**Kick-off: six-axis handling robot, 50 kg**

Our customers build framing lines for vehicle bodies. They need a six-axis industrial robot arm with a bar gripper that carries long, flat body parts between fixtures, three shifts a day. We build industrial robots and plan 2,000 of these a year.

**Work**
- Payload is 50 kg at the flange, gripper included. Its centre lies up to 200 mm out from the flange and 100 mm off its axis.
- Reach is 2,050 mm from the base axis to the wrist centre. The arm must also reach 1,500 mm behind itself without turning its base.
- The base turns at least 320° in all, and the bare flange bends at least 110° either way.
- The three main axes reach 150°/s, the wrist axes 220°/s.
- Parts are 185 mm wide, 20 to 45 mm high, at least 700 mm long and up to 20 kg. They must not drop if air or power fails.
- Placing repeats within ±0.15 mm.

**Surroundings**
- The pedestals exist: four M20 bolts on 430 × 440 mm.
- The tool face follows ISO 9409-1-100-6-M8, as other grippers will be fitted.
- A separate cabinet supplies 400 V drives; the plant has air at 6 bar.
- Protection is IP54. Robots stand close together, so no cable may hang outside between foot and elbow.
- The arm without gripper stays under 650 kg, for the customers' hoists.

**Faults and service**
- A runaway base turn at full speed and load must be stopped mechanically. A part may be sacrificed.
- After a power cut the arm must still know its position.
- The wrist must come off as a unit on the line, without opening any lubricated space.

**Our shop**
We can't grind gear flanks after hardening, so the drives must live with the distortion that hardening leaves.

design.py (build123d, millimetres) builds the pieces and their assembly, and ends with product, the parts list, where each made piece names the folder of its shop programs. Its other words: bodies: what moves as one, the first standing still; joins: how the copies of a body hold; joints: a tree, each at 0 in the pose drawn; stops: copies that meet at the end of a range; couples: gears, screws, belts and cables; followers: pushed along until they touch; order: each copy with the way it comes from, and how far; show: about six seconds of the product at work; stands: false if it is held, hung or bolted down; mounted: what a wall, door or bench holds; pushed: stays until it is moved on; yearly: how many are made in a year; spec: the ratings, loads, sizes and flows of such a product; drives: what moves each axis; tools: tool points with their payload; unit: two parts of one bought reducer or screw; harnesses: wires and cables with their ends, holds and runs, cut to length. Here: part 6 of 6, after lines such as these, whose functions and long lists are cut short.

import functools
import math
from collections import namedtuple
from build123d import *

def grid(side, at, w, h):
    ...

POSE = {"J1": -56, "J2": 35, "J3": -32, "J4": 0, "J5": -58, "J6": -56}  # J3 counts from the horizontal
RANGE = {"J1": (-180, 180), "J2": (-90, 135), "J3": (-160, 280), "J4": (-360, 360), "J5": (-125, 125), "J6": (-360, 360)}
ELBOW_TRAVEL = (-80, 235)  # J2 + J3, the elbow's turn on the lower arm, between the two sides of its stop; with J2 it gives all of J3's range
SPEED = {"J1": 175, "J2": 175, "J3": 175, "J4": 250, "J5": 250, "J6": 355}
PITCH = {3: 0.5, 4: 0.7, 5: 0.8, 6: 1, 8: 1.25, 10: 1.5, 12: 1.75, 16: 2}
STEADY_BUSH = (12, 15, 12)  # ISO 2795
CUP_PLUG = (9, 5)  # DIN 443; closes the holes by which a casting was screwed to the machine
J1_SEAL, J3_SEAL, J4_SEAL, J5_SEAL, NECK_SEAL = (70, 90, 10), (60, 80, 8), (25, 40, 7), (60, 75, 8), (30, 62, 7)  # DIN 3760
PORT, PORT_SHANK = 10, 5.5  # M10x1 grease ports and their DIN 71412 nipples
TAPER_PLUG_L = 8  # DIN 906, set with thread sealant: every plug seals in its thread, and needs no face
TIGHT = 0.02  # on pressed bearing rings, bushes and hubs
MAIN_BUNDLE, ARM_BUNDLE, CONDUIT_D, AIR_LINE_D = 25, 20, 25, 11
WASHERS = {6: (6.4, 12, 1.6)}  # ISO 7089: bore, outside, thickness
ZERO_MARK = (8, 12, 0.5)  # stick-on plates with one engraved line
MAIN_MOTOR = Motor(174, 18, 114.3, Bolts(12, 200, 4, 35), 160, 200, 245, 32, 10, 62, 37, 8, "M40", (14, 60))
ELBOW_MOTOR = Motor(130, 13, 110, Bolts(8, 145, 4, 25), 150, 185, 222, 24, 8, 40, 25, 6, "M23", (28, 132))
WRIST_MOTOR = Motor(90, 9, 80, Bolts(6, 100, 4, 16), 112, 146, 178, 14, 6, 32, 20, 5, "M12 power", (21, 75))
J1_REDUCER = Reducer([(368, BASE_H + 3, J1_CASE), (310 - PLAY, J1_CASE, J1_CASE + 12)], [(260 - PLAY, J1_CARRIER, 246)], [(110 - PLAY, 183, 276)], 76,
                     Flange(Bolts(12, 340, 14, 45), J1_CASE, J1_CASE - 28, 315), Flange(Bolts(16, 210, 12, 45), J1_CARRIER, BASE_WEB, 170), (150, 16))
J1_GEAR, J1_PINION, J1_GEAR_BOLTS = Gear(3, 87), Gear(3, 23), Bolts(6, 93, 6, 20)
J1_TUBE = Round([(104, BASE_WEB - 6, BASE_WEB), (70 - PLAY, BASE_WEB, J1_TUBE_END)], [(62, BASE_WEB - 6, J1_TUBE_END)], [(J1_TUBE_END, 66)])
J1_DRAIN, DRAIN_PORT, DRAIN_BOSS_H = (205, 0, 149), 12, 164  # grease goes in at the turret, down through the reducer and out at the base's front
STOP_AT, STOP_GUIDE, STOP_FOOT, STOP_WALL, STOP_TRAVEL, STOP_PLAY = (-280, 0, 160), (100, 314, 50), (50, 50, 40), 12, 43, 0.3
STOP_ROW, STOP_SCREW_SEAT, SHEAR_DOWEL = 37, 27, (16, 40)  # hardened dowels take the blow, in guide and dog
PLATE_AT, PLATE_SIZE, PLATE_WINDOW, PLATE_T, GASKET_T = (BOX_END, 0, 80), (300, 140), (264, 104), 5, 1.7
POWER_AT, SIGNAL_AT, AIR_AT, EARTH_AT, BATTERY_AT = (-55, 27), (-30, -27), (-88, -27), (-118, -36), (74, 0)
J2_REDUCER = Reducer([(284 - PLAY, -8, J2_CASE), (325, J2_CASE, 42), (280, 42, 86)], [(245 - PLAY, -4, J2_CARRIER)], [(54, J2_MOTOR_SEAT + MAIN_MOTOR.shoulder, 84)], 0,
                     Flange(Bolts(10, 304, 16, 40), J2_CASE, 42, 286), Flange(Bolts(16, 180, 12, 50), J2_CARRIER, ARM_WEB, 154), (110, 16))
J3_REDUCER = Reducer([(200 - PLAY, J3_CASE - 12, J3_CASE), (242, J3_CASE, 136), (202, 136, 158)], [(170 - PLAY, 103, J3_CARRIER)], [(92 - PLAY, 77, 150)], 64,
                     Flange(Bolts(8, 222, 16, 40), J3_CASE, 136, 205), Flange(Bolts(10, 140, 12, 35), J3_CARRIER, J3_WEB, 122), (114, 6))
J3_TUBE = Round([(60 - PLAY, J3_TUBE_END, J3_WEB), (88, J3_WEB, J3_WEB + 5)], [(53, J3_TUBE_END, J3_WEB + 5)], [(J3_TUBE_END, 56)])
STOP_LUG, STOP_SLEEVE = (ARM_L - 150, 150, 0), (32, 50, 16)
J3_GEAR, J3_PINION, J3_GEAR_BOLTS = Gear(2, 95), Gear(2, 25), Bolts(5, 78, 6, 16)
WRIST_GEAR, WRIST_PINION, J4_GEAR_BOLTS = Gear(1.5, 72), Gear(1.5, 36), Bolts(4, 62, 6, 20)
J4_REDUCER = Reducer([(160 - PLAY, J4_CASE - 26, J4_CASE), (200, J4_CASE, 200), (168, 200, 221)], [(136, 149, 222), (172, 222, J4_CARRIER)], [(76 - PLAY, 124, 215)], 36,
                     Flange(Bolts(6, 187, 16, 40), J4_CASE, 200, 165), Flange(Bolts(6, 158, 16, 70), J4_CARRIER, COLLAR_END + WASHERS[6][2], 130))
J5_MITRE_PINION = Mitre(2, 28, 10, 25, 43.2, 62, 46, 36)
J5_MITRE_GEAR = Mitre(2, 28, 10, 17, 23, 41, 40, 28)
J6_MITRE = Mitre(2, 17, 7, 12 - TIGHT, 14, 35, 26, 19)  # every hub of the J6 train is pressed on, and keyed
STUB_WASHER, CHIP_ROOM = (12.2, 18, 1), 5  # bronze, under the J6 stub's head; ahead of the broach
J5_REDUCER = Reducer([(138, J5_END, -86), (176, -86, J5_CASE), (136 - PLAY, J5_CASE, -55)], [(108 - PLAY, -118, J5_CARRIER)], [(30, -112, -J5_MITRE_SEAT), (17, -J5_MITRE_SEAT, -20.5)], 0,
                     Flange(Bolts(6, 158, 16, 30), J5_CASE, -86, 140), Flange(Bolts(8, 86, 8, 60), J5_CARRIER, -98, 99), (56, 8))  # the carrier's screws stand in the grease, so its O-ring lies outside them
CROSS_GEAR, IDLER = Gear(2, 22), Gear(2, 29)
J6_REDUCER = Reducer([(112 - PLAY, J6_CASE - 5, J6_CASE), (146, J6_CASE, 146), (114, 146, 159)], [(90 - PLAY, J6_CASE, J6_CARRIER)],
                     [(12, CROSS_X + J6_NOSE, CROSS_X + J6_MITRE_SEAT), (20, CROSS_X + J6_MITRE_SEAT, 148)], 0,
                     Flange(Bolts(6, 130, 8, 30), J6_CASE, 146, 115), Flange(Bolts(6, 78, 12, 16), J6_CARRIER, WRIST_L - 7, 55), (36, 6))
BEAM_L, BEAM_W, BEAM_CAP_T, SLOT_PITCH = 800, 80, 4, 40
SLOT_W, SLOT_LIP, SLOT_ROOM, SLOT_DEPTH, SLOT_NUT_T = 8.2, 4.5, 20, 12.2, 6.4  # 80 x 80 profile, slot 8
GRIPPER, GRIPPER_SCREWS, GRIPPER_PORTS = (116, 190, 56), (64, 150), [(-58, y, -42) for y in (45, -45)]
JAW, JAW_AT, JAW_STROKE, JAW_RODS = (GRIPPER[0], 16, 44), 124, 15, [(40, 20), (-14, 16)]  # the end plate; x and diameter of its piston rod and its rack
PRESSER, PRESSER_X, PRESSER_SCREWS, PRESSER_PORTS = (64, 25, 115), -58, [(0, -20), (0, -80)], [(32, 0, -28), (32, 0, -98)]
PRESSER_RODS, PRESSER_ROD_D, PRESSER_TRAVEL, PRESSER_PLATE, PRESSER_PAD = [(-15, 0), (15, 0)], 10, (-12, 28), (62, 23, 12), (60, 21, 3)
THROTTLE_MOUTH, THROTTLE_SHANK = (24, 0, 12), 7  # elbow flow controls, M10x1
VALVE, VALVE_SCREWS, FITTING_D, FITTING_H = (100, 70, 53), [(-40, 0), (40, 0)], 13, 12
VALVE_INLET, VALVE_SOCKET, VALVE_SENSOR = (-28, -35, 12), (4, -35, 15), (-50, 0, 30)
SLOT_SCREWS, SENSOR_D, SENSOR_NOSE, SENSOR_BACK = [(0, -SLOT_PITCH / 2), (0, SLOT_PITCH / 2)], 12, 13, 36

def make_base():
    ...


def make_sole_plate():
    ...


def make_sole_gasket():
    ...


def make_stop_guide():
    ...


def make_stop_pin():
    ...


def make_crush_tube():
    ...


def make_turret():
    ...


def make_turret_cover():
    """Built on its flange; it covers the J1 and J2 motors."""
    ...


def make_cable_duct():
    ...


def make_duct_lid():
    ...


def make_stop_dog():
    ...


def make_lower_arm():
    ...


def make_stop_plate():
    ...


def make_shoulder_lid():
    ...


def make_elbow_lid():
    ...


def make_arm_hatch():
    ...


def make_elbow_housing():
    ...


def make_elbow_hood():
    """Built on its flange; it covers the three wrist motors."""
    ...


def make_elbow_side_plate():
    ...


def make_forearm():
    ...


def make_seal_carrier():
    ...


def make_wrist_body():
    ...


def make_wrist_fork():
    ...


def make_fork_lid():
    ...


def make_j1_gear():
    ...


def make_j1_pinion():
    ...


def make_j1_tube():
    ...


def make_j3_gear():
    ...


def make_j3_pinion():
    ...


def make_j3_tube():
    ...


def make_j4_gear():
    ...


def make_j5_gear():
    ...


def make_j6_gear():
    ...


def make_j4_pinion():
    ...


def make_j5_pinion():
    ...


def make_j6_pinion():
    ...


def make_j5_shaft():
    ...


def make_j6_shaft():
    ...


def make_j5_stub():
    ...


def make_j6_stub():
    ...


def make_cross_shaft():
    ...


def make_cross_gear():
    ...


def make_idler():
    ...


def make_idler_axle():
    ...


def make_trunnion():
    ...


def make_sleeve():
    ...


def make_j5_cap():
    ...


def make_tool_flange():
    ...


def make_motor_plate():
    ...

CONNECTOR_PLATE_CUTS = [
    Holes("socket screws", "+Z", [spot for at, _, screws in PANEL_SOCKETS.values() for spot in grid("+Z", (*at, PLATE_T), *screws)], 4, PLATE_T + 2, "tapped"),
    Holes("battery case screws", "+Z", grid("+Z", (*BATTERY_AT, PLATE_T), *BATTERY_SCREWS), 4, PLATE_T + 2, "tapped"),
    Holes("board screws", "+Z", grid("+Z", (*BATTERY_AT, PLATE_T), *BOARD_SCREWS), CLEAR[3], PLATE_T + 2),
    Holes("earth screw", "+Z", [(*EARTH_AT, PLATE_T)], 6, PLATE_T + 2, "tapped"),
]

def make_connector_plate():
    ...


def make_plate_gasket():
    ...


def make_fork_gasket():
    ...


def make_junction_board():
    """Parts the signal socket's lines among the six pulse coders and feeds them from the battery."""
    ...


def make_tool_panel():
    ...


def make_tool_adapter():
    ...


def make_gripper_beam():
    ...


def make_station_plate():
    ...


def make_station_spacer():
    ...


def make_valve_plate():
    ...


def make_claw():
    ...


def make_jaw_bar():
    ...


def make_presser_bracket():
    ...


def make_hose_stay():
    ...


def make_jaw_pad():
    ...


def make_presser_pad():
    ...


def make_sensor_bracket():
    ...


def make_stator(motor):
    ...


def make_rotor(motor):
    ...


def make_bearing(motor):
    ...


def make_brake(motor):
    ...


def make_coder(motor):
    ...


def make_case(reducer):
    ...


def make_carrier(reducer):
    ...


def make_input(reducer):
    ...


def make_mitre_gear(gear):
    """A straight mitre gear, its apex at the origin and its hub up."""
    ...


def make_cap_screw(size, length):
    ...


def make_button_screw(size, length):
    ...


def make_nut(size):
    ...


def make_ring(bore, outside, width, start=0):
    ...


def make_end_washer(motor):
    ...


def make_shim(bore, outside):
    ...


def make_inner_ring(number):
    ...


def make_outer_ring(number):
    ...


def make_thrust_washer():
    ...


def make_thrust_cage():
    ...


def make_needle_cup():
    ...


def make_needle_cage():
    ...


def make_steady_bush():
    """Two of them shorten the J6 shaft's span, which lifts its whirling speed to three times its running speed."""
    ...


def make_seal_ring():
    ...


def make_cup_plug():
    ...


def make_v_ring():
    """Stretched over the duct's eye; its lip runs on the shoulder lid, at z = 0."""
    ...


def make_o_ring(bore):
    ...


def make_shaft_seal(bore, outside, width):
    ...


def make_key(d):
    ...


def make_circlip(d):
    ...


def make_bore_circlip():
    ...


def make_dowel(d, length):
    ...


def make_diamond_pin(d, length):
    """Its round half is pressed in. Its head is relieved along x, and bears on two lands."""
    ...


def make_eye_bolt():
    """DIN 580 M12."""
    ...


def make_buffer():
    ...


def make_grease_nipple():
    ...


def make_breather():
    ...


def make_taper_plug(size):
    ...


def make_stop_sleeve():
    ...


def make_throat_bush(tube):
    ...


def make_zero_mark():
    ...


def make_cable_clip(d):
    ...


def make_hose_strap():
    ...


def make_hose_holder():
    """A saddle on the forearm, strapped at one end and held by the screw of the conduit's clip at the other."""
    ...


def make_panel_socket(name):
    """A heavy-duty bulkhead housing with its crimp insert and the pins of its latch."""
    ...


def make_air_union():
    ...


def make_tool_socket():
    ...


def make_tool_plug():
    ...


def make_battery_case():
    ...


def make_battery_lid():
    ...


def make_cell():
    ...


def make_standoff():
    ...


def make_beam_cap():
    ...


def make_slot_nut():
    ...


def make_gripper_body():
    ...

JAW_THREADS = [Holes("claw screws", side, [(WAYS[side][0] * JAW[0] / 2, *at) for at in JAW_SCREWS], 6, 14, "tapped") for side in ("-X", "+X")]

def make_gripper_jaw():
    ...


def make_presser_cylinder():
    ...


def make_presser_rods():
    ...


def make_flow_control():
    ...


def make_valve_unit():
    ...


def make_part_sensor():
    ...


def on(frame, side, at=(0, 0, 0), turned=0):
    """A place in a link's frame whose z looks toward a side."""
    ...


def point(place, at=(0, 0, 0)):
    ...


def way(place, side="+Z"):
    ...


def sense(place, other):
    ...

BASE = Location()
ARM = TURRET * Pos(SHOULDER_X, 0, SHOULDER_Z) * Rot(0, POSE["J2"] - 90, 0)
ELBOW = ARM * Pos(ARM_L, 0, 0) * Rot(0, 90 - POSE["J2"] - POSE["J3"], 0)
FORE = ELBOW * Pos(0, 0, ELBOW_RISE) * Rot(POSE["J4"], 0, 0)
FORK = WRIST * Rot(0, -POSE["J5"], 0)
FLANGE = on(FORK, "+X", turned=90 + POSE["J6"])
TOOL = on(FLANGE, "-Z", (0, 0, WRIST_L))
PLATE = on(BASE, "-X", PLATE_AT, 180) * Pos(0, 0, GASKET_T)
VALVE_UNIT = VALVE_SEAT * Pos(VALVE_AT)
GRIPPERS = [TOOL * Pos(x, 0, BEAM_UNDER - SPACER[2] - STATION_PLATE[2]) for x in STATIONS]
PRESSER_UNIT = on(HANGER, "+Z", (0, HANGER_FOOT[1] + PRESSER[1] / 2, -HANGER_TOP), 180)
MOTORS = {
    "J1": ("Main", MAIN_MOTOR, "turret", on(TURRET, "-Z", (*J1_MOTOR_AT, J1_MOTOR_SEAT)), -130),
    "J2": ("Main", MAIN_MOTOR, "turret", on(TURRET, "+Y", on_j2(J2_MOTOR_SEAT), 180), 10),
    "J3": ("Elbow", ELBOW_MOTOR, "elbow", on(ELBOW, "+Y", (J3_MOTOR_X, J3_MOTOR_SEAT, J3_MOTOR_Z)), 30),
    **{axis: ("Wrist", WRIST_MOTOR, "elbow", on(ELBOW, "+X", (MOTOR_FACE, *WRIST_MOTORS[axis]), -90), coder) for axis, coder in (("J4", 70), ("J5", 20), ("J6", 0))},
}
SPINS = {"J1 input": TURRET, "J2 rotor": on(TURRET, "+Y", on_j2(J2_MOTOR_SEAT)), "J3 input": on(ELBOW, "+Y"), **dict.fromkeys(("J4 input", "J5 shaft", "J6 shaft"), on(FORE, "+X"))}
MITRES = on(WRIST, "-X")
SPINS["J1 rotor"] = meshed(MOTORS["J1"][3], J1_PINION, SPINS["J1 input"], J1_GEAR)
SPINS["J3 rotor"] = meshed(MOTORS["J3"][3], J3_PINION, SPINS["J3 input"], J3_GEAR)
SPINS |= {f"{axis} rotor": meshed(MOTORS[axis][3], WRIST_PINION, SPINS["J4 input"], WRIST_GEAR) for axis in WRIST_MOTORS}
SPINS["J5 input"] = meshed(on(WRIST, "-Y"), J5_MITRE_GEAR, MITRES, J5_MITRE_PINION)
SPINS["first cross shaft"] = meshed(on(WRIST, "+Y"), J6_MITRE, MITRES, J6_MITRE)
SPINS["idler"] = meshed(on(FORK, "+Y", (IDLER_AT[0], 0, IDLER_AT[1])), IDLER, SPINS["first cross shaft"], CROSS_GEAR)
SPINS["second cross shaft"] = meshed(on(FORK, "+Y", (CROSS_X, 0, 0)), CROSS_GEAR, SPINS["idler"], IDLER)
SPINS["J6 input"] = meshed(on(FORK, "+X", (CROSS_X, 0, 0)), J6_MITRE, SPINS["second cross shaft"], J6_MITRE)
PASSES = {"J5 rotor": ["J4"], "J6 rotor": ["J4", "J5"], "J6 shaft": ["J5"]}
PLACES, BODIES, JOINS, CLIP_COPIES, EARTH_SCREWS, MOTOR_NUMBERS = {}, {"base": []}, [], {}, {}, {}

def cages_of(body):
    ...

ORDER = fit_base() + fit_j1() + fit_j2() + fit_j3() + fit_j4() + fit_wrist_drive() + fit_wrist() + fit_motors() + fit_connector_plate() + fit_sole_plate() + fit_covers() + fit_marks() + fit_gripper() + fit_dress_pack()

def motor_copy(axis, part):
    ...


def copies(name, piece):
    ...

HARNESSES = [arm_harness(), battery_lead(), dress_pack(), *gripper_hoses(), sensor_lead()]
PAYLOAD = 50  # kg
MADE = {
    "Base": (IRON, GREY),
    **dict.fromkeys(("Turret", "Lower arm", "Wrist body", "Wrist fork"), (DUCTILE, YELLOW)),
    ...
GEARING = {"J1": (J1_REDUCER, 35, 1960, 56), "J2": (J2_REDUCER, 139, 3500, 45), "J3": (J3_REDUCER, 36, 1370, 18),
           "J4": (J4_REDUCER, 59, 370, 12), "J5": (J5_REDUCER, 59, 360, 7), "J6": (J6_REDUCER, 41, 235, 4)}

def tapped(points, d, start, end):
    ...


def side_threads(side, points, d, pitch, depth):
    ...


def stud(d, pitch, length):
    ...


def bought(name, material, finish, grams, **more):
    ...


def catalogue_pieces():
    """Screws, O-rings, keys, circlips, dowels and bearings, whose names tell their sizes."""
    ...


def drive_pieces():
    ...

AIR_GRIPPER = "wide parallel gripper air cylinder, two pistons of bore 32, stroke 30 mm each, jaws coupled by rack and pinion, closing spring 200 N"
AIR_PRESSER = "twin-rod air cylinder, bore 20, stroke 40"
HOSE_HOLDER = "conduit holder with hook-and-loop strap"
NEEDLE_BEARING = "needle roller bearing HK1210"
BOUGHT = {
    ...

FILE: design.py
    "Grease nipple": bought("grease nipple M10x1, DIN 71412 A", "steel", "zinc steel", 6, threads=stud(PORT, 1, PORT_SHANK)),
    "Breather": bought("screw-in membrane vent M10x1 with cap and seal, IP66", "PA6", "black plastic", 14, threads=stud(PORT, 1, TAPER_PLUG_L)),
    "Beam cap": bought(f"end cap for profile {BEAM_W} x {BEAM_W}, slot 8", "PA6-GF30", "light grey plastic", 34),
    **{f"Taper plug M{d}": bought(f"taper pipe plug DIN906 M{d}x1, coated with thread sealant", "steel", "zinc steel", d / 2 - 1, threads=stud(d, 1, TAPER_PLUG_L)) for d in (PORT, DRAIN_PORT)},
    **{f"Throat bush {bore}": bought(f"edge protection bush for a {bore} mm bore", "PA6", "black plastic", 9) for bore in (J1_TUBE.inside[0][0], J3_TUBE.inside[0][0])},
    "Stop sleeve": bought("polyurethane buffer sleeve {} x {}, 90 Shore A".format(*STOP_SLEEVE), "rubber", "black rubber", 22),
    "Zero mark": bought("self-adhesive index plate {} x {}".format(*ZERO_MARK), "aluminium", "aluminium", 0.13),
    "Needle cup": bought(NEEDLE_BEARING, "steel", "steel", 2.5),
    "Needle cage": bought(NEEDLE_BEARING, "bearing steel 100Cr6", "steel", 2.1),
    "Steady bush": bought("plain bush {} x {} x {}, oil-filled".format(*STEADY_BUSH), "sintered bronze", "bronze", 5),
    "Stub washer": bought("plain thrust washer {} x {} x {}, oil-filled".format(*STUB_WASHER), "sintered bronze", "bronze", 0.9),
    "Cup plug": bought("cup plug DIN 443, {} x {}".format(*CUP_PLUG), "steel", "zinc steel", 1.4),
    "V-ring": bought("V-ring seal VA-95, NBR", "rubber", "black rubber", 13, flexible=True),
    "Slot nut": bought("T-slot nut for profile, slot 8, M8", "steel", "zinc steel", 13, threads=tapped([(0, 0)], 8, 1.2, -SLOT_NUT_T)),
    "Gripper body": bought(AIR_GRIPPER, "aluminium", "dark grey paint", 2300,
                           threads=tapped(grid("+Z", (0, 0, 0), *GRIPPER_SCREWS), 8, 0, -14) + side_threads("-X", GRIPPER_PORTS, PORT, 1, THROTTLE_SHANK + 1)),
    "Gripper jaw": bought(AIR_GRIPPER, "aluminium", "steel", 520, threads=[hole for holes in JAW_THREADS for hole in side_threads(holes.side, holes.at, holes.d, PITCH[holes.d], holes.depth)]),
    "Presser cylinder": bought(AIR_PRESSER, "aluminium", "#9a9aa6 paint", 380, threads=side_threads("+X", PRESSER_PORTS, PORT, 1, THROTTLE_SHANK + 1)),
    "Presser rods": bought(AIR_PRESSER, "steel", "steel", 170),
    "Flow control": bought("elbow flow control M10x1, push-in, 6 mm tube, 10 bar", "brass", "chrome", 22, threads=stud(PORT, 1, THROTTLE_SHANK)),
    "Valve unit": bought("valve terminal, two 5/2 solenoid valves 24 V 1 W with pilot check valves, twin outlets on one, pressure switch, one sensor input", "aluminium", "light grey paint", 620),
    "Part sensor": bought("photoelectric sensor M12x1, 24 V, PNP", "brass", "chrome", 25, threads=stud(SENSOR_D, 1, SENSOR_NOSE)),
    "Hose strap": bought(HOSE_HOLDER, "rubber", "black rubber", 14, flexible=True),
    "Hose holder": bought(HOSE_HOLDER, "aluminium", "aluminium", 120),
}

# Each axis: the link that it stands on, the link that it moves, and its place.
AXES = {"J1": ("base", "turret", BASE), "J2": ("turret", "arm", on(ARM, "+Y")), "J3": ("arm", "elbow", on(ELBOW, "-Y")),
        "J4": ("elbow", "forearm", on(FORE, "+X")), "J5": ("forearm", "fork", on(FORK, "-Y")), "J6": ("fork", "flange", FLANGE)}
CARRIERS = {"J1 input": "turret", "J3 input": "elbow", "J4 input": "elbow", "J5 input": "fork", "J5 shaft": "forearm", "J6 input": "fork", "second cross shaft": "fork",
            "idler": "fork", "first cross shaft": "fork", "J6 shaft": "forearm", **{f"{axis} rotor": motor[2] for axis, motor in MOTORS.items()}}
# Each mesh, from the joint back to its motor: the follower's body, copy and gear, then the same of what it follows.
MESHES = [
    *[((f"{axis} rotor", f"{axis} pinion-1", pinion), (wheel, f"{axis} gear-1", gear)) for axis, pinion, wheel, gear in (
        ("J1", J1_PINION, "J1 input", J1_GEAR), ("J3", J3_PINION, "J3 input", J3_GEAR), ("J4", WRIST_PINION, "J4 input", WRIST_GEAR),
        ("J5", WRIST_PINION, "J5 shaft", WRIST_GEAR), ("J6", WRIST_PINION, "J6 shaft", WRIST_GEAR))],
    (("J5 shaft", "J5 mitre pinion-1", J5_MITRE_PINION), ("J5 input", "J5 mitre gear-1", J5_MITRE_GEAR)),
    (("second cross shaft", "J6 mitre gear-3", J6_MITRE), ("J6 input", "J6 mitre gear-4", J6_MITRE)),
    (("idler", "Idler-1", IDLER), ("second cross shaft", "Cross gear-2", CROSS_GEAR)),
    (("first cross shaft", "Cross gear-1", CROSS_GEAR), ("idler", "Idler-1", IDLER)),
    (("J6 shaft", "J6 mitre gear-1", J6_MITRE), ("first cross shaft", "J6 mitre gear-2", J6_MITRE)),
]
TURNS = SPINS | {"J5 shaft": MITRES, "J6 shaft": MITRES}


def hinge(name, stands_on, moves, place, **more):
    return {"name": name, "type": "hinge", "on": stands_on, "moves": moves, "at": point(place), "axis": way(place), **more}


def travel(axis):
    """The controller counts J3 from the horizontal; its hinge counts from the lower arm."""
    return [end - POSE["J2"] - POSE["J3"] for end in ELBOW_TRAVEL] if axis == "J3" else [end - POSE[axis] for end in RANGE[axis]]


def wheel_hinges(body):
    chain = [CARRIERS[body], *cages_of(body), body]
    return [hinge(inner, outer, inner, TURNS[body]) for outer, inner in zip(chain, chain[1:])]


def mesh(follower, driver):
    (body, copy, gear), (drive, other, other_gear) = follower, driver
    ratio = sense(TURNS[body], TURNS[drive]) * other_gear.teeth / gear.teeth
    couples = [(body, "J5", ratio * (GEARING["J5"][1] + 1)) if drive == "J5 input" else (body, drive, ratio)]
    for axis, cage in zip(PASSES.get(body, []), cages_of(body)):
        if axis in PASSES.get(drive, []):
            couples.append((cage, *cages_of(drive), ratio))
        else:
            couples.append((cage, axis, ratio * round(Vector(way(AXES[axis][2])).dot(Vector(way(TURNS[drive]))))))
    return [{"follows": follows, "drive": by, "ratio": value, "between": [copy, other]} for follows, by, value in couples]


def servo_drive(axis):
    rated, passed = GEARING[axis][2], PASSES.get(f"{axis} rotor")
    drive = {"joint": axis, "by": [motor_copy(axis, "stator"), motor_copy(axis, "rotor")], "rated": rated, "peak": 2.5 * rated, "speed": SPEED[axis], "brake": True}
    return drive | {"with": passed[-1]} if passed else drive  # the J6 motor turns with J4 as well as J5


if __name__ == "__main__":
    assembly = Compound(children=[
        *copies("Base", make_base()),  # Base
        *copies("J1 gear", make_j1_gear()),  # J1 gear
        *copies("Turret", make_turret()),  # Turret
        *copies("Stop dog", make_stop_dog()),  # Stop dog
        *copies("Stop pin", make_stop_pin()),  # Stop pin
        *copies("Stop guide", make_stop_guide()),  # Stop guide
        *copies("Crush tube", make_crush_tube()),  # Crush tube
        *copies("Sole plate", make_sole_plate()),  # Sole plate
        *copies("Sole gasket", make_sole_gasket()),  # Sole gasket
        *copies("Stop plate", make_stop_plate()),  # Stop plate
        *copies("J1 tube", make_j1_tube()),  # J1 tube
        *copies("J1 pinion", make_j1_pinion()),  # J1 pinion
        *copies("Lower arm", make_lower_arm()),  # Lower arm
        *copies("Cable duct", make_cable_duct()),  # Cable duct
        *copies("Shoulder lid", make_shoulder_lid()),  # Shoulder lid
        *copies("J3 gear", make_j3_gear()),  # J3 gear
        *copies("Elbow housing", make_elbow_housing()),  # Elbow housing
        *copies("J3 tube", make_j3_tube()),  # J3 tube
        *copies("J3 pinion", make_j3_pinion()),  # J3 pinion
        *copies("J4 gear", make_j4_gear()),  # J4 gear
        *copies("Forearm", make_forearm()),  # Forearm
        *copies("Seal carrier", make_seal_carrier()),  # Seal carrier
        *copies("J5 shaft", make_j5_shaft()),  # J5 shaft
        *copies("J5 gear", make_j5_gear()),  # J5 gear
        *copies("J6 shaft", make_j6_shaft()),  # J6 shaft
        *copies("J6 gear", make_j6_gear()),  # J6 gear
        *copies("J5 stub", make_j5_stub()),  # J5 stub
        *copies("J6 stub", make_j6_stub()),  # J6 stub
        *copies("Motor plate", make_motor_plate()),  # Motor plate
        *copies("J4 pinion", make_j4_pinion()),  # J4 pinion
        *copies("J5 pinion", make_j5_pinion()),  # J5 pinion
        *copies("J6 pinion", make_j6_pinion()),  # J6 pinion
        *copies("Wrist body", make_wrist_body()),  # Wrist body
        *copies("Wrist fork", make_wrist_fork()),  # Wrist fork
        *copies("J5 cap", make_j5_cap()),  # J5 cap
        *copies("Trunnion", make_trunnion()),  # Trunnion
        *copies("Cross shaft", make_cross_shaft()),  # Cross shaft
        *copies("Cross gear", make_cross_gear()),  # Cross gear
        *copies("Sleeve", make_sleeve()),  # Sleeve
        *copies("Idler axle", make_idler_axle()),  # Idler axle
        *copies("Idler", make_idler()),  # Idler
        *copies("Tool flange", make_tool_flange()),  # Tool flange
        *copies("Fork gasket", make_fork_gasket()),  # Fork gasket
        *copies("Fork lid", make_fork_lid()),  # Fork lid
        *copies("Connector plate", make_connector_plate()),  # Connector plate
        *copies("Junction board", make_junction_board()),  # Junction board
        *copies("Plate gasket", make_plate_gasket()),  # Plate gasket
        *copies("Tool panel", make_tool_panel()),  # Tool panel
        *copies("Hose stay", make_hose_stay()),  # Hose stay
        *copies("Duct lid", make_duct_lid()),  # Duct lid
        *copies("Arm hatch", make_arm_hatch()),  # Arm hatch
        *copies("Elbow lid", make_elbow_lid()),  # Elbow lid
        *copies("Elbow side plate", make_elbow_side_plate()),  # Elbow side plate
        *copies("Turret cover", make_turret_cover()),  # Turret cover
        *copies("Elbow hood", make_elbow_hood()),  # Elbow hood
        *copies("Gripper beam", make_gripper_beam()),  # Gripper beam
        *copies("Station plate", make_station_plate()),  # Station plate
        *copies("Station spacer", make_station_spacer()),  # Station spacer
        *copies("Claw", make_claw()),  # Claw
        *copies("Jaw bar", make_jaw_bar()),  # Jaw bar
        *copies("Jaw pad", make_jaw_pad()),  # Jaw pad
        *copies("Presser bracket", make_presser_bracket()),  # Presser bracket
        *copies("Presser pad", make_presser_pad()),  # Presser pad
        *copies("Sensor bracket", make_sensor_bracket()),  # Sensor bracket
        *copies("Valve plate", make_valve_plate()),  # Valve plate
        *copies("Tool adapter", make_tool_adapter()),  # Tool adapter
        *copies("Main motor stator", make_stator(MAIN_MOTOR)),  # Main motor stator
        *copies("Main motor rotor", make_rotor(MAIN_MOTOR)),  # Main motor rotor
        *copies("Main motor bearing", make_bearing(MAIN_MOTOR)),  # Main motor bearing
        *copies("Main motor brake", make_brake(MAIN_MOTOR)),  # Main motor brake
        *copies("Main motor coder", make_coder(MAIN_MOTOR)),  # Main motor coder
        *copies("Main end washer", make_end_washer(MAIN_MOTOR)),  # Main end washer
        *copies("Elbow motor stator", make_stator(ELBOW_MOTOR)),  # Elbow motor stator
        *copies("Elbow motor rotor", make_rotor(ELBOW_MOTOR)),  # Elbow motor rotor
        *copies("Elbow motor bearing", make_bearing(ELBOW_MOTOR)),  # Elbow motor bearing
        *copies("Elbow motor brake", make_brake(ELBOW_MOTOR)),  # Elbow motor brake
        *copies("Elbow motor coder", make_coder(ELBOW_MOTOR)),  # Elbow motor coder
        *copies("Elbow end washer", make_end_washer(ELBOW_MOTOR)),  # Elbow end washer
        *copies("Wrist motor stator", make_stator(WRIST_MOTOR)),  # Wrist motor stator
        *copies("Wrist motor rotor", make_rotor(WRIST_MOTOR)),  # Wrist motor rotor
        *copies("Wrist motor bearing", make_bearing(WRIST_MOTOR)),  # Wrist motor bearing
        *copies("Wrist motor brake", make_brake(WRIST_MOTOR)),  # Wrist motor brake
        *copies("Wrist motor coder", make_coder(WRIST_MOTOR)),  # Wrist motor coder
        *copies("Wrist end washer", make_end_washer(WRIST_MOTOR)),  # Wrist end washer
        *copies("J1 reducer case", make_case(J1_REDUCER)),  # J1 reducer case
        *copies("J1 reducer carrier", make_carrier(J1_REDUCER)),  # J1 reducer carrier
        *copies("J1 reducer input", make_input(J1_REDUCER)),  # J1 reducer input
        *copies("J2 reducer case", make_case(J2_REDUCER)),  # J2 reducer case
        *copies("J2 reducer carrier", make_carrier(J2_REDUCER)),  # J2 reducer carrier
        *copies("J2 reducer input", make_input(J2_REDUCER)),  # J2 reducer input
        *copies("J3 reducer case", make_case(J3_REDUCER)),  # J3 reducer case
        *copies("J3 reducer carrier", make_carrier(J3_REDUCER)),  # J3 reducer carrier
        *copies("J3 reducer input", make_input(J3_REDUCER)),  # J3 reducer input
        *copies("J4 reducer case", make_case(J4_REDUCER)),  # J4 reducer case
        *copies("J4 reducer carrier", make_carrier(J4_REDUCER)),  # J4 reducer carrier
        *copies("J4 reducer input", make_input(J4_REDUCER)),  # J4 reducer input
        *copies("J5 reducer case", make_case(J5_REDUCER)),  # J5 reducer case
        *copies("J5 reducer carrier", make_carrier(J5_REDUCER)),  # J5 reducer carrier
        *copies("J5 reducer input", make_input(J5_REDUCER)),  # J5 reducer input
        *copies("J6 reducer case", make_case(J6_REDUCER)),  # J6 reducer case
        *copies("J6 reducer carrier", make_carrier(J6_REDUCER)),  # J6 reducer carrier
        *copies("J6 reducer input", make_input(J6_REDUCER)),  # J6 reducer input
        *copies("J5 mitre pinion", make_mitre_gear(J5_MITRE_PINION)),  # J5 mitre pinion
        *copies("J6 mitre gear", make_mitre_gear(J6_MITRE)),  # J6 mitre gear
        *copies("J5 mitre gear", make_mitre_gear(J5_MITRE_GEAR)),  # J5 mitre gear
        *copies("Bearing 6005 inner ring", make_inner_ring("6005")),  # Bearing 6005 inner ring
        *copies("Bearing 6005 outer ring", make_outer_ring("6005")),  # Bearing 6005 outer ring
        *copies("Bearing 6007 inner ring", make_inner_ring("6007")),  # Bearing 6007 inner ring
        *copies("Bearing 6007 outer ring", make_outer_ring("6007")),  # Bearing 6007 outer ring
        *copies("Bearing 6305 inner ring", make_inner_ring("6305")),  # Bearing 6305 inner ring
        *copies("Bearing 6305 outer ring", make_outer_ring("6305")),  # Bearing 6305 outer ring
        *copies("Bearing 6201 inner ring", make_inner_ring("6201")),  # Bearing 6201 inner ring
        *copies("Bearing 6201 outer ring", make_outer_ring("6201")),  # Bearing 6201 outer ring
        *copies("Bearing 3305 inner ring", make_inner_ring("3305")),  # Bearing 3305 inner ring
        *copies("Bearing 3305 outer ring", make_outer_ring("3305")),  # Bearing 3305 outer ring
        *copies("Bearing 6812 inner ring", make_inner_ring("6812")),  # Bearing 6812 inner ring
        *copies("Bearing 6812 outer ring", make_outer_ring("6812")),  # Bearing 6812 outer ring
        *copies("Eye bolt", make_eye_bolt()),  # Eye bolt
        *copies("J1 seal", make_shaft_seal(*J1_SEAL)),  # J1 seal
        *copies("Buffer", make_buffer()),  # Buffer
        *copies("Grease nipple", make_grease_nipple()),  # Grease nipple
        *copies("Breather", make_breather()),  # Breather
        *copies("Taper plug M10", make_taper_plug(PORT)),  # Taper plug M10
        *copies("Taper plug M12", make_taper_plug(DRAIN_PORT)),  # Taper plug M12
        *copies("Stop sleeve", make_stop_sleeve()),  # Stop sleeve
        *copies("Throat bush 62", make_throat_bush(J1_TUBE)),  # Throat bush 62
        *copies("Throat bush 53", make_throat_bush(J3_TUBE)),  # Throat bush 53
        *copies("Zero mark", make_zero_mark()),  # Zero mark
        *copies("Cup plug", make_cup_plug()),  # Cup plug
        *copies("V-ring", make_v_ring()),  # V-ring
        *copies("J3 seal", make_shaft_seal(*J3_SEAL)),  # J3 seal
        *copies("J4 seal", make_shaft_seal(*J4_SEAL)),  # J4 seal
        *copies("J5 seal", make_shaft_seal(*J5_SEAL)),  # J5 seal
        *copies("Neck seal", make_shaft_seal(*NECK_SEAL)),  # Neck seal
        *copies("Seal ring", make_seal_ring()),  # Seal ring
        *copies("Thrust washer", make_thrust_washer()),  # Thrust washer
        *copies("Thrust cage", make_thrust_cage()),  # Thrust cage
        *copies("Stub washer", make_ring(*STUB_WASHER)),  # Stub washer
        *copies("Steady bush", make_steady_bush()),  # Steady bush
        *copies("Needle cup", make_needle_cup()),  # Needle cup
        *copies("Needle cage", make_needle_cage()),  # Needle cage
        *copies("Power socket", make_panel_socket("Power")),  # Power socket
        *copies("Signal socket", make_panel_socket("Signal")),  # Signal socket
        *copies("Air union", make_air_union()),  # Air union

        *copies("Standoff", make_standoff()),  # Standoff
        *copies("Battery case", make_battery_case()),  # Battery case
        *copies("Cell", make_cell()),  # Cell
        *copies("Battery lid", make_battery_lid()),  # Battery lid
        *copies("Tool socket", make_tool_socket()),  # Tool socket
        *copies("Tool plug", make_tool_plug()),  # Tool plug
        *copies("Slot nut", make_slot_nut()),  # Slot nut
        *copies("Beam cap", make_beam_cap()),  # Beam cap
        *copies("Gripper body", make_gripper_body()),  # Gripper body
        *copies("Gripper jaw", make_gripper_jaw()),  # Gripper jaw
        *copies("Presser cylinder", make_presser_cylinder()),  # Presser cylinder
        *copies("Presser rods", make_presser_rods()),  # Presser rods
        *copies("Flow control", make_flow_control()),  # Flow control
        *copies("Part sensor", make_part_sensor()),  # Part sensor
        *copies("Valve unit", make_valve_unit()),  # Valve unit
        *copies("Hose strap", make_hose_strap()),  # Hose strap
        *copies("Hose holder", make_hose_holder()),  # Hose holder
        *copies("Cable clip 11", make_cable_clip(AIR_LINE_D)),  # Cable clip 11
        *copies("Cable clip 20", make_cable_clip(20)),  # Cable clip 20
        *copies("Cable clip 25", make_cable_clip(25)),  # Cable clip 25
        *copies("Circlip 12", make_circlip(12)),  # Circlip 12
        *copies("Circlip 17", make_circlip(17)),  # Circlip 17
        *copies("Circlip 25", make_circlip(25)),  # Circlip 25
        *copies("Bore circlip", make_bore_circlip()),  # Bore circlip
        *copies("Shim 12x18", make_shim(12, 18)),  # Shim 12x18
        *copies("Shim 12x24", make_shim(12, 24)),  # Shim 12x24
        *copies("Shim 17x24", make_shim(17, 24)),  # Shim 17x24
        *copies("Shim 25x35", make_shim(25, 35)),  # Shim 25x35
        *copies("Shim 50x62", make_shim(50, 62)),  # Shim 50x62
        *copies("Washer M6", make_ring(*WASHERS[6])),  # Washer M6
        *copies("Dowel 6x16", make_dowel(6, 16)),  # Dowel 6x16
        *copies("Diamond pin 6x16", make_diamond_pin(6, 16)),  # Diamond pin 6x16
        *copies("Diamond pin 8x14", make_diamond_pin(8, 14)),  # Diamond pin 8x14
        *copies("Diamond pin 10x24", make_diamond_pin(10, 24)),  # Diamond pin 10x24
        *copies("Hard dowel 16x40", make_dowel(SHEAR_DOWEL[0] + TIGHT, SHEAR_DOWEL[1])),  # Hard dowel 16x40
        *copies("Key 4x4x20", make_key(12)),  # Key 4x4x20
        *copies("Key 5x5x14", make_key(14)),  # Key 5x5x14
        *copies("Key 8x7x25", make_key(24)),  # Key 8x7x25
        *copies("Key 10x8x40", make_key(32)),  # Key 10x8x40
        *copies("Nut M6", make_nut(6)),  # Nut M6
        *copies("Nut M12", make_nut(12)),  # Nut M12
        *copies("Nut M16", make_nut(16)),  # Nut M16
        *copies("Nut M20", make_nut(20)),  # Nut M20
        *copies("O-ring 55", make_o_ring(55)),  # O-ring 55
        *copies("O-ring 56", make_o_ring(56)),  # O-ring 56
        *copies("O-ring 60", make_o_ring(60)),  # O-ring 60
        *copies("O-ring 70", make_o_ring(70)),  # O-ring 70
        *copies("O-ring 76", make_o_ring(76)),  # O-ring 76
        *copies("O-ring 82", make_o_ring(82)),  # O-ring 82
        *copies("O-ring 99", make_o_ring(99)),  # O-ring 99
        *copies("O-ring 111", make_o_ring(111)),  # O-ring 111
        *copies("O-ring 112", make_o_ring(112)),  # O-ring 112
        *copies("O-ring 115", make_o_ring(115)),  # O-ring 115
        *copies("O-ring 117", make_o_ring(117)),  # O-ring 117
        *copies("O-ring 122", make_o_ring(122)),  # O-ring 122
        *copies("O-ring 130", make_o_ring(130)),  # O-ring 130
        *copies("O-ring 140", make_o_ring(140)),  # O-ring 140
        *copies("O-ring 154", make_o_ring(154)),  # O-ring 154
        *copies("O-ring 165", make_o_ring(165)),  # O-ring 165
        *copies("O-ring 170", make_o_ring(170)),  # O-ring 170
        *copies("O-ring 205", make_o_ring(205)),  # O-ring 205
        *copies("O-ring 286", make_o_ring(286)),  # O-ring 286
        *copies("O-ring 315", make_o_ring(315)),  # O-ring 315
        *copies("Button screw M5x6", make_button_screw(5, 6)),  # Button screw M5x6
        *copies("Button screw M5x12", make_button_screw(5, 12)),  # Button screw M5x12
        *copies("Button screw M6x12", make_button_screw(6, 12)),  # Button screw M6x12
        *copies("Cap screw M3x8", make_cap_screw(3, 8)),  # Cap screw M3x8
        *copies("Cap screw M3x10", make_cap_screw(3, 10)),  # Cap screw M3x10
        *copies("Cap screw M4x8", make_cap_screw(4, 8)),  # Cap screw M4x8
        *copies("Cap screw M4x10", make_cap_screw(4, 10)),  # Cap screw M4x10
        *copies("Cap screw M4x12", make_cap_screw(4, 12)),  # Cap screw M4x12
        *copies("Cap screw M4x20", make_cap_screw(4, 20)),  # Cap screw M4x20
        *copies("Cap screw M4x25", make_cap_screw(4, 25)),  # Cap screw M4x25
        *copies("Cap screw M5x10", make_cap_screw(5, 10)),  # Cap screw M5x10
        *copies("Cap screw M5x12", make_cap_screw(5, 12)),  # Cap screw M5x12
        *copies("Cap screw M5x16", make_cap_screw(5, 16)),  # Cap screw M5x16
        *copies("Cap screw M5x30", make_cap_screw(5, 30)),  # Cap screw M5x30
        *copies("Cap screw M5x35", make_cap_screw(5, 35)),  # Cap screw M5x35
        *copies("Cap screw M5x40", make_cap_screw(5, 40)),  # Cap screw M5x40
        *copies("Cap screw M5x55", make_cap_screw(5, 55)),  # Cap screw M5x55
        *copies("Cap screw M5x60", make_cap_screw(5, 60)),  # Cap screw M5x60
        *copies("Cap screw M6x12", make_cap_screw(6, 12)),  # Cap screw M6x12
        *copies("Cap screw M6x16", make_cap_screw(6, 16)),  # Cap screw M6x16
        *copies("Cap screw M6x20", make_cap_screw(6, 20)),  # Cap screw M6x20
        *copies("Cap screw M6x30", make_cap_screw(6, 30)),  # Cap screw M6x30
        *copies("Cap screw M6x40", make_cap_screw(6, 40)),  # Cap screw M6x40
        *copies("Cap screw M6x70", make_cap_screw(6, 70)),  # Cap screw M6x70
        *copies("Cap screw M8x16", make_cap_screw(8, 16)),  # Cap screw M8x16
        *copies("Cap screw M8x20", make_cap_screw(8, 20)),  # Cap screw M8x20
        *copies("Cap screw M8x25", make_cap_screw(8, 25)),  # Cap screw M8x25
        *copies("Cap screw M8x30", make_cap_screw(8, 30)),  # Cap screw M8x30
        *copies("Cap screw M8x40", make_cap_screw(8, 40)),  # Cap screw M8x40
        *copies("Cap screw M8x50", make_cap_screw(8, 50)),  # Cap screw M8x50
        *copies("Cap screw M8x60", make_cap_screw(8, 60)),  # Cap screw M8x60
        *copies("Cap screw M10x35", make_cap_screw(10, 35)),  # Cap screw M10x35
        *copies("Cap screw M10x40", make_cap_screw(10, 40)),  # Cap screw M10x40
        *copies("Cap screw M10x50", make_cap_screw(10, 50)),  # Cap screw M10x50
        *copies("Cap screw M12x35", make_cap_screw(12, 35)),  # Cap screw M12x35
        *copies("Cap screw M12x40", make_cap_screw(12, 40)),  # Cap screw M12x40
        *copies("Cap screw M12x45", make_cap_screw(12, 45)),  # Cap screw M12x45
        *copies("Cap screw M16x45", make_cap_screw(16, 45)),  # Cap screw M16x45
        *copies("Cap screw M16x50", make_cap_screw(16, 50)),  # Cap screw M16x50
    ])

product = {
    "name": "Six-axis handling robot, 50 kg, with bar gripper",
    "yearly": 2000,
    "pieces": {**{name: {"folder": name.lower().replace(" ", "_"), "material": material, "finish": finish} for name, (material, finish) in MADE.items()},
               **drive_pieces(), **BOUGHT, **catalogue_pieces()},
    "bodies": BODIES,
    # Dowels (m6), except the hard ones, and shaft seals are drawn at their nominal sizes, and are tight by their oversize as sold
    # Motor plate, duct, lids, cover and hood are set on liquid gasket, which is not drawn
    "joins": JOINS,
    "joints": [
        *[hinge(axis, *AXES[axis], range=travel(axis)) for axis in AXES],
        {"name": "stop pin", "type": "slide", "on": "base", "moves": "stop pin", "at": list(STOP_AT), "axis": [0, 1, 0], "range": [-STOP_TRAVEL, STOP_TRAVEL]},
        *[joint for body in CARRIERS for joint in wheel_hinges(body)],
        *[{"name": f"jaw {number}{side}", "type": "slide", "on": "flange", "moves": f"jaw {number}{side}", "at": point(place), "axis": way(place, out), "range": [-JAW_STROKE, JAW_STROKE]}
          for number, place in enumerate(GRIPPERS, 1) for side, out in (("a", "+Y"), ("b", "-Y"))],
        {"name": "presser", "type": "slide", "on": "flange", "moves": "presser", "at": point(PRESSER_UNIT), "axis": way(PRESSER_UNIT, "-Z"), "range": list(PRESSER_TRAVEL)},
    ],
    "stops": [{"joint": "stop pin", "at": at, "between": ["Stop pin-1", f"Crush tube-{k}"]} for k, at in enumerate((-STOP_TRAVEL, STOP_TRAVEL), 1)],
    "followers": [{"joint": "stop pin", "between": ["Stop pin-1", "Stop dog-1"], "pushed": True}],
    "couples": [
        *[{"follows": "J2 rotor" if axis == "J2" else f"{axis} input", "drive": axis, "ratio": GEARING[axis][1], "between": [f"{axis} reducer input-1", f"{axis} reducer carrier-1"], "unit": True} for axis in AXES],
        *[couple for pair in MESHES for couple in mesh(*pair)],
        *[{"follows": f"jaw {n}b", "drive": f"jaw {n}a", "ratio": 1, "between": [f"Gripper jaw-{2 * n}", f"Gripper jaw-{2 * n - 1}"], "unit": True} for n in (1, 2)],
    ],
    "drives": [
        *map(servo_drive, AXES),
        *[{"joint": f"jaw {n}a", "by": [f"Gripper body-{n}", f"Gripper jaw-{2 * n - 1}"], "rated": 680, "peak": 780, "speed": 100} for n in (1, 2)],
        {"joint": "presser", "by": ["Presser cylinder-1", "Presser rods-1"], "rated": 280, "peak": 370, "speed": 200},
    ],
    "tools": [{"on": "Tool flange-1", "at": point(TOOL), "payload_kg": PAYLOAD}],
    "harnesses": HARNESSES,
    "order": ORDER,  # cable clips and the outer earth nut are closed once the harness lies in them
    "show": [
        {"move": {"jaw 1a": -12, "jaw 2a": -12}, "seconds": 0.4},
        {"move": {"presser": 20}, "seconds": 0.3},
        {"move": {"J2": -25, "J3": 5, "J5": -30}, "seconds": 0.9},
        {"move": {"J1": 185, "J4": 90, "J5": 20, "J6": 120}, "seconds": 1.6},
        {"move": {"J2": 10, "J3": 15, "J4": 0, "J5": -5, "J6": 185}, "seconds": 1.1},
        {"move": {"presser": -10, "jaw 1a": 12, "jaw 2a": 12}, "seconds": 0.4},
        {"move": {"J1": 0, "J2": 0, "J3": 0, "J5": 0, "J6": 0, "presser": 0, "jaw 1a": 0, "jaw 2a": 0}, "seconds": 1.7},
    ],
    "stands": False,
    "mounted": ["Base-1"],
    "spec": {
        "grams": 560000 + 20000,
        "volts": 400,
        "ip": 54,
        "flows": [{"of": "air", "bar": 6, "in": point(PLATE, (*AIR_AT, PLATE_T)), "out": point(VALVE_UNIT * Pos(0, -FITTING_H / 2, 0), VALVE_INLET), "bore": 4}],
        "mates": [["Tool flange-1", "PCD 100"]],
        "loads": [{"on": "Tool flange-1", "newtons": 2 * 9.8 * PAYLOAD, "way": [0, 0, -1], "at": point(TOOL)}],  # the payload, lifted at 1 g
    },
}
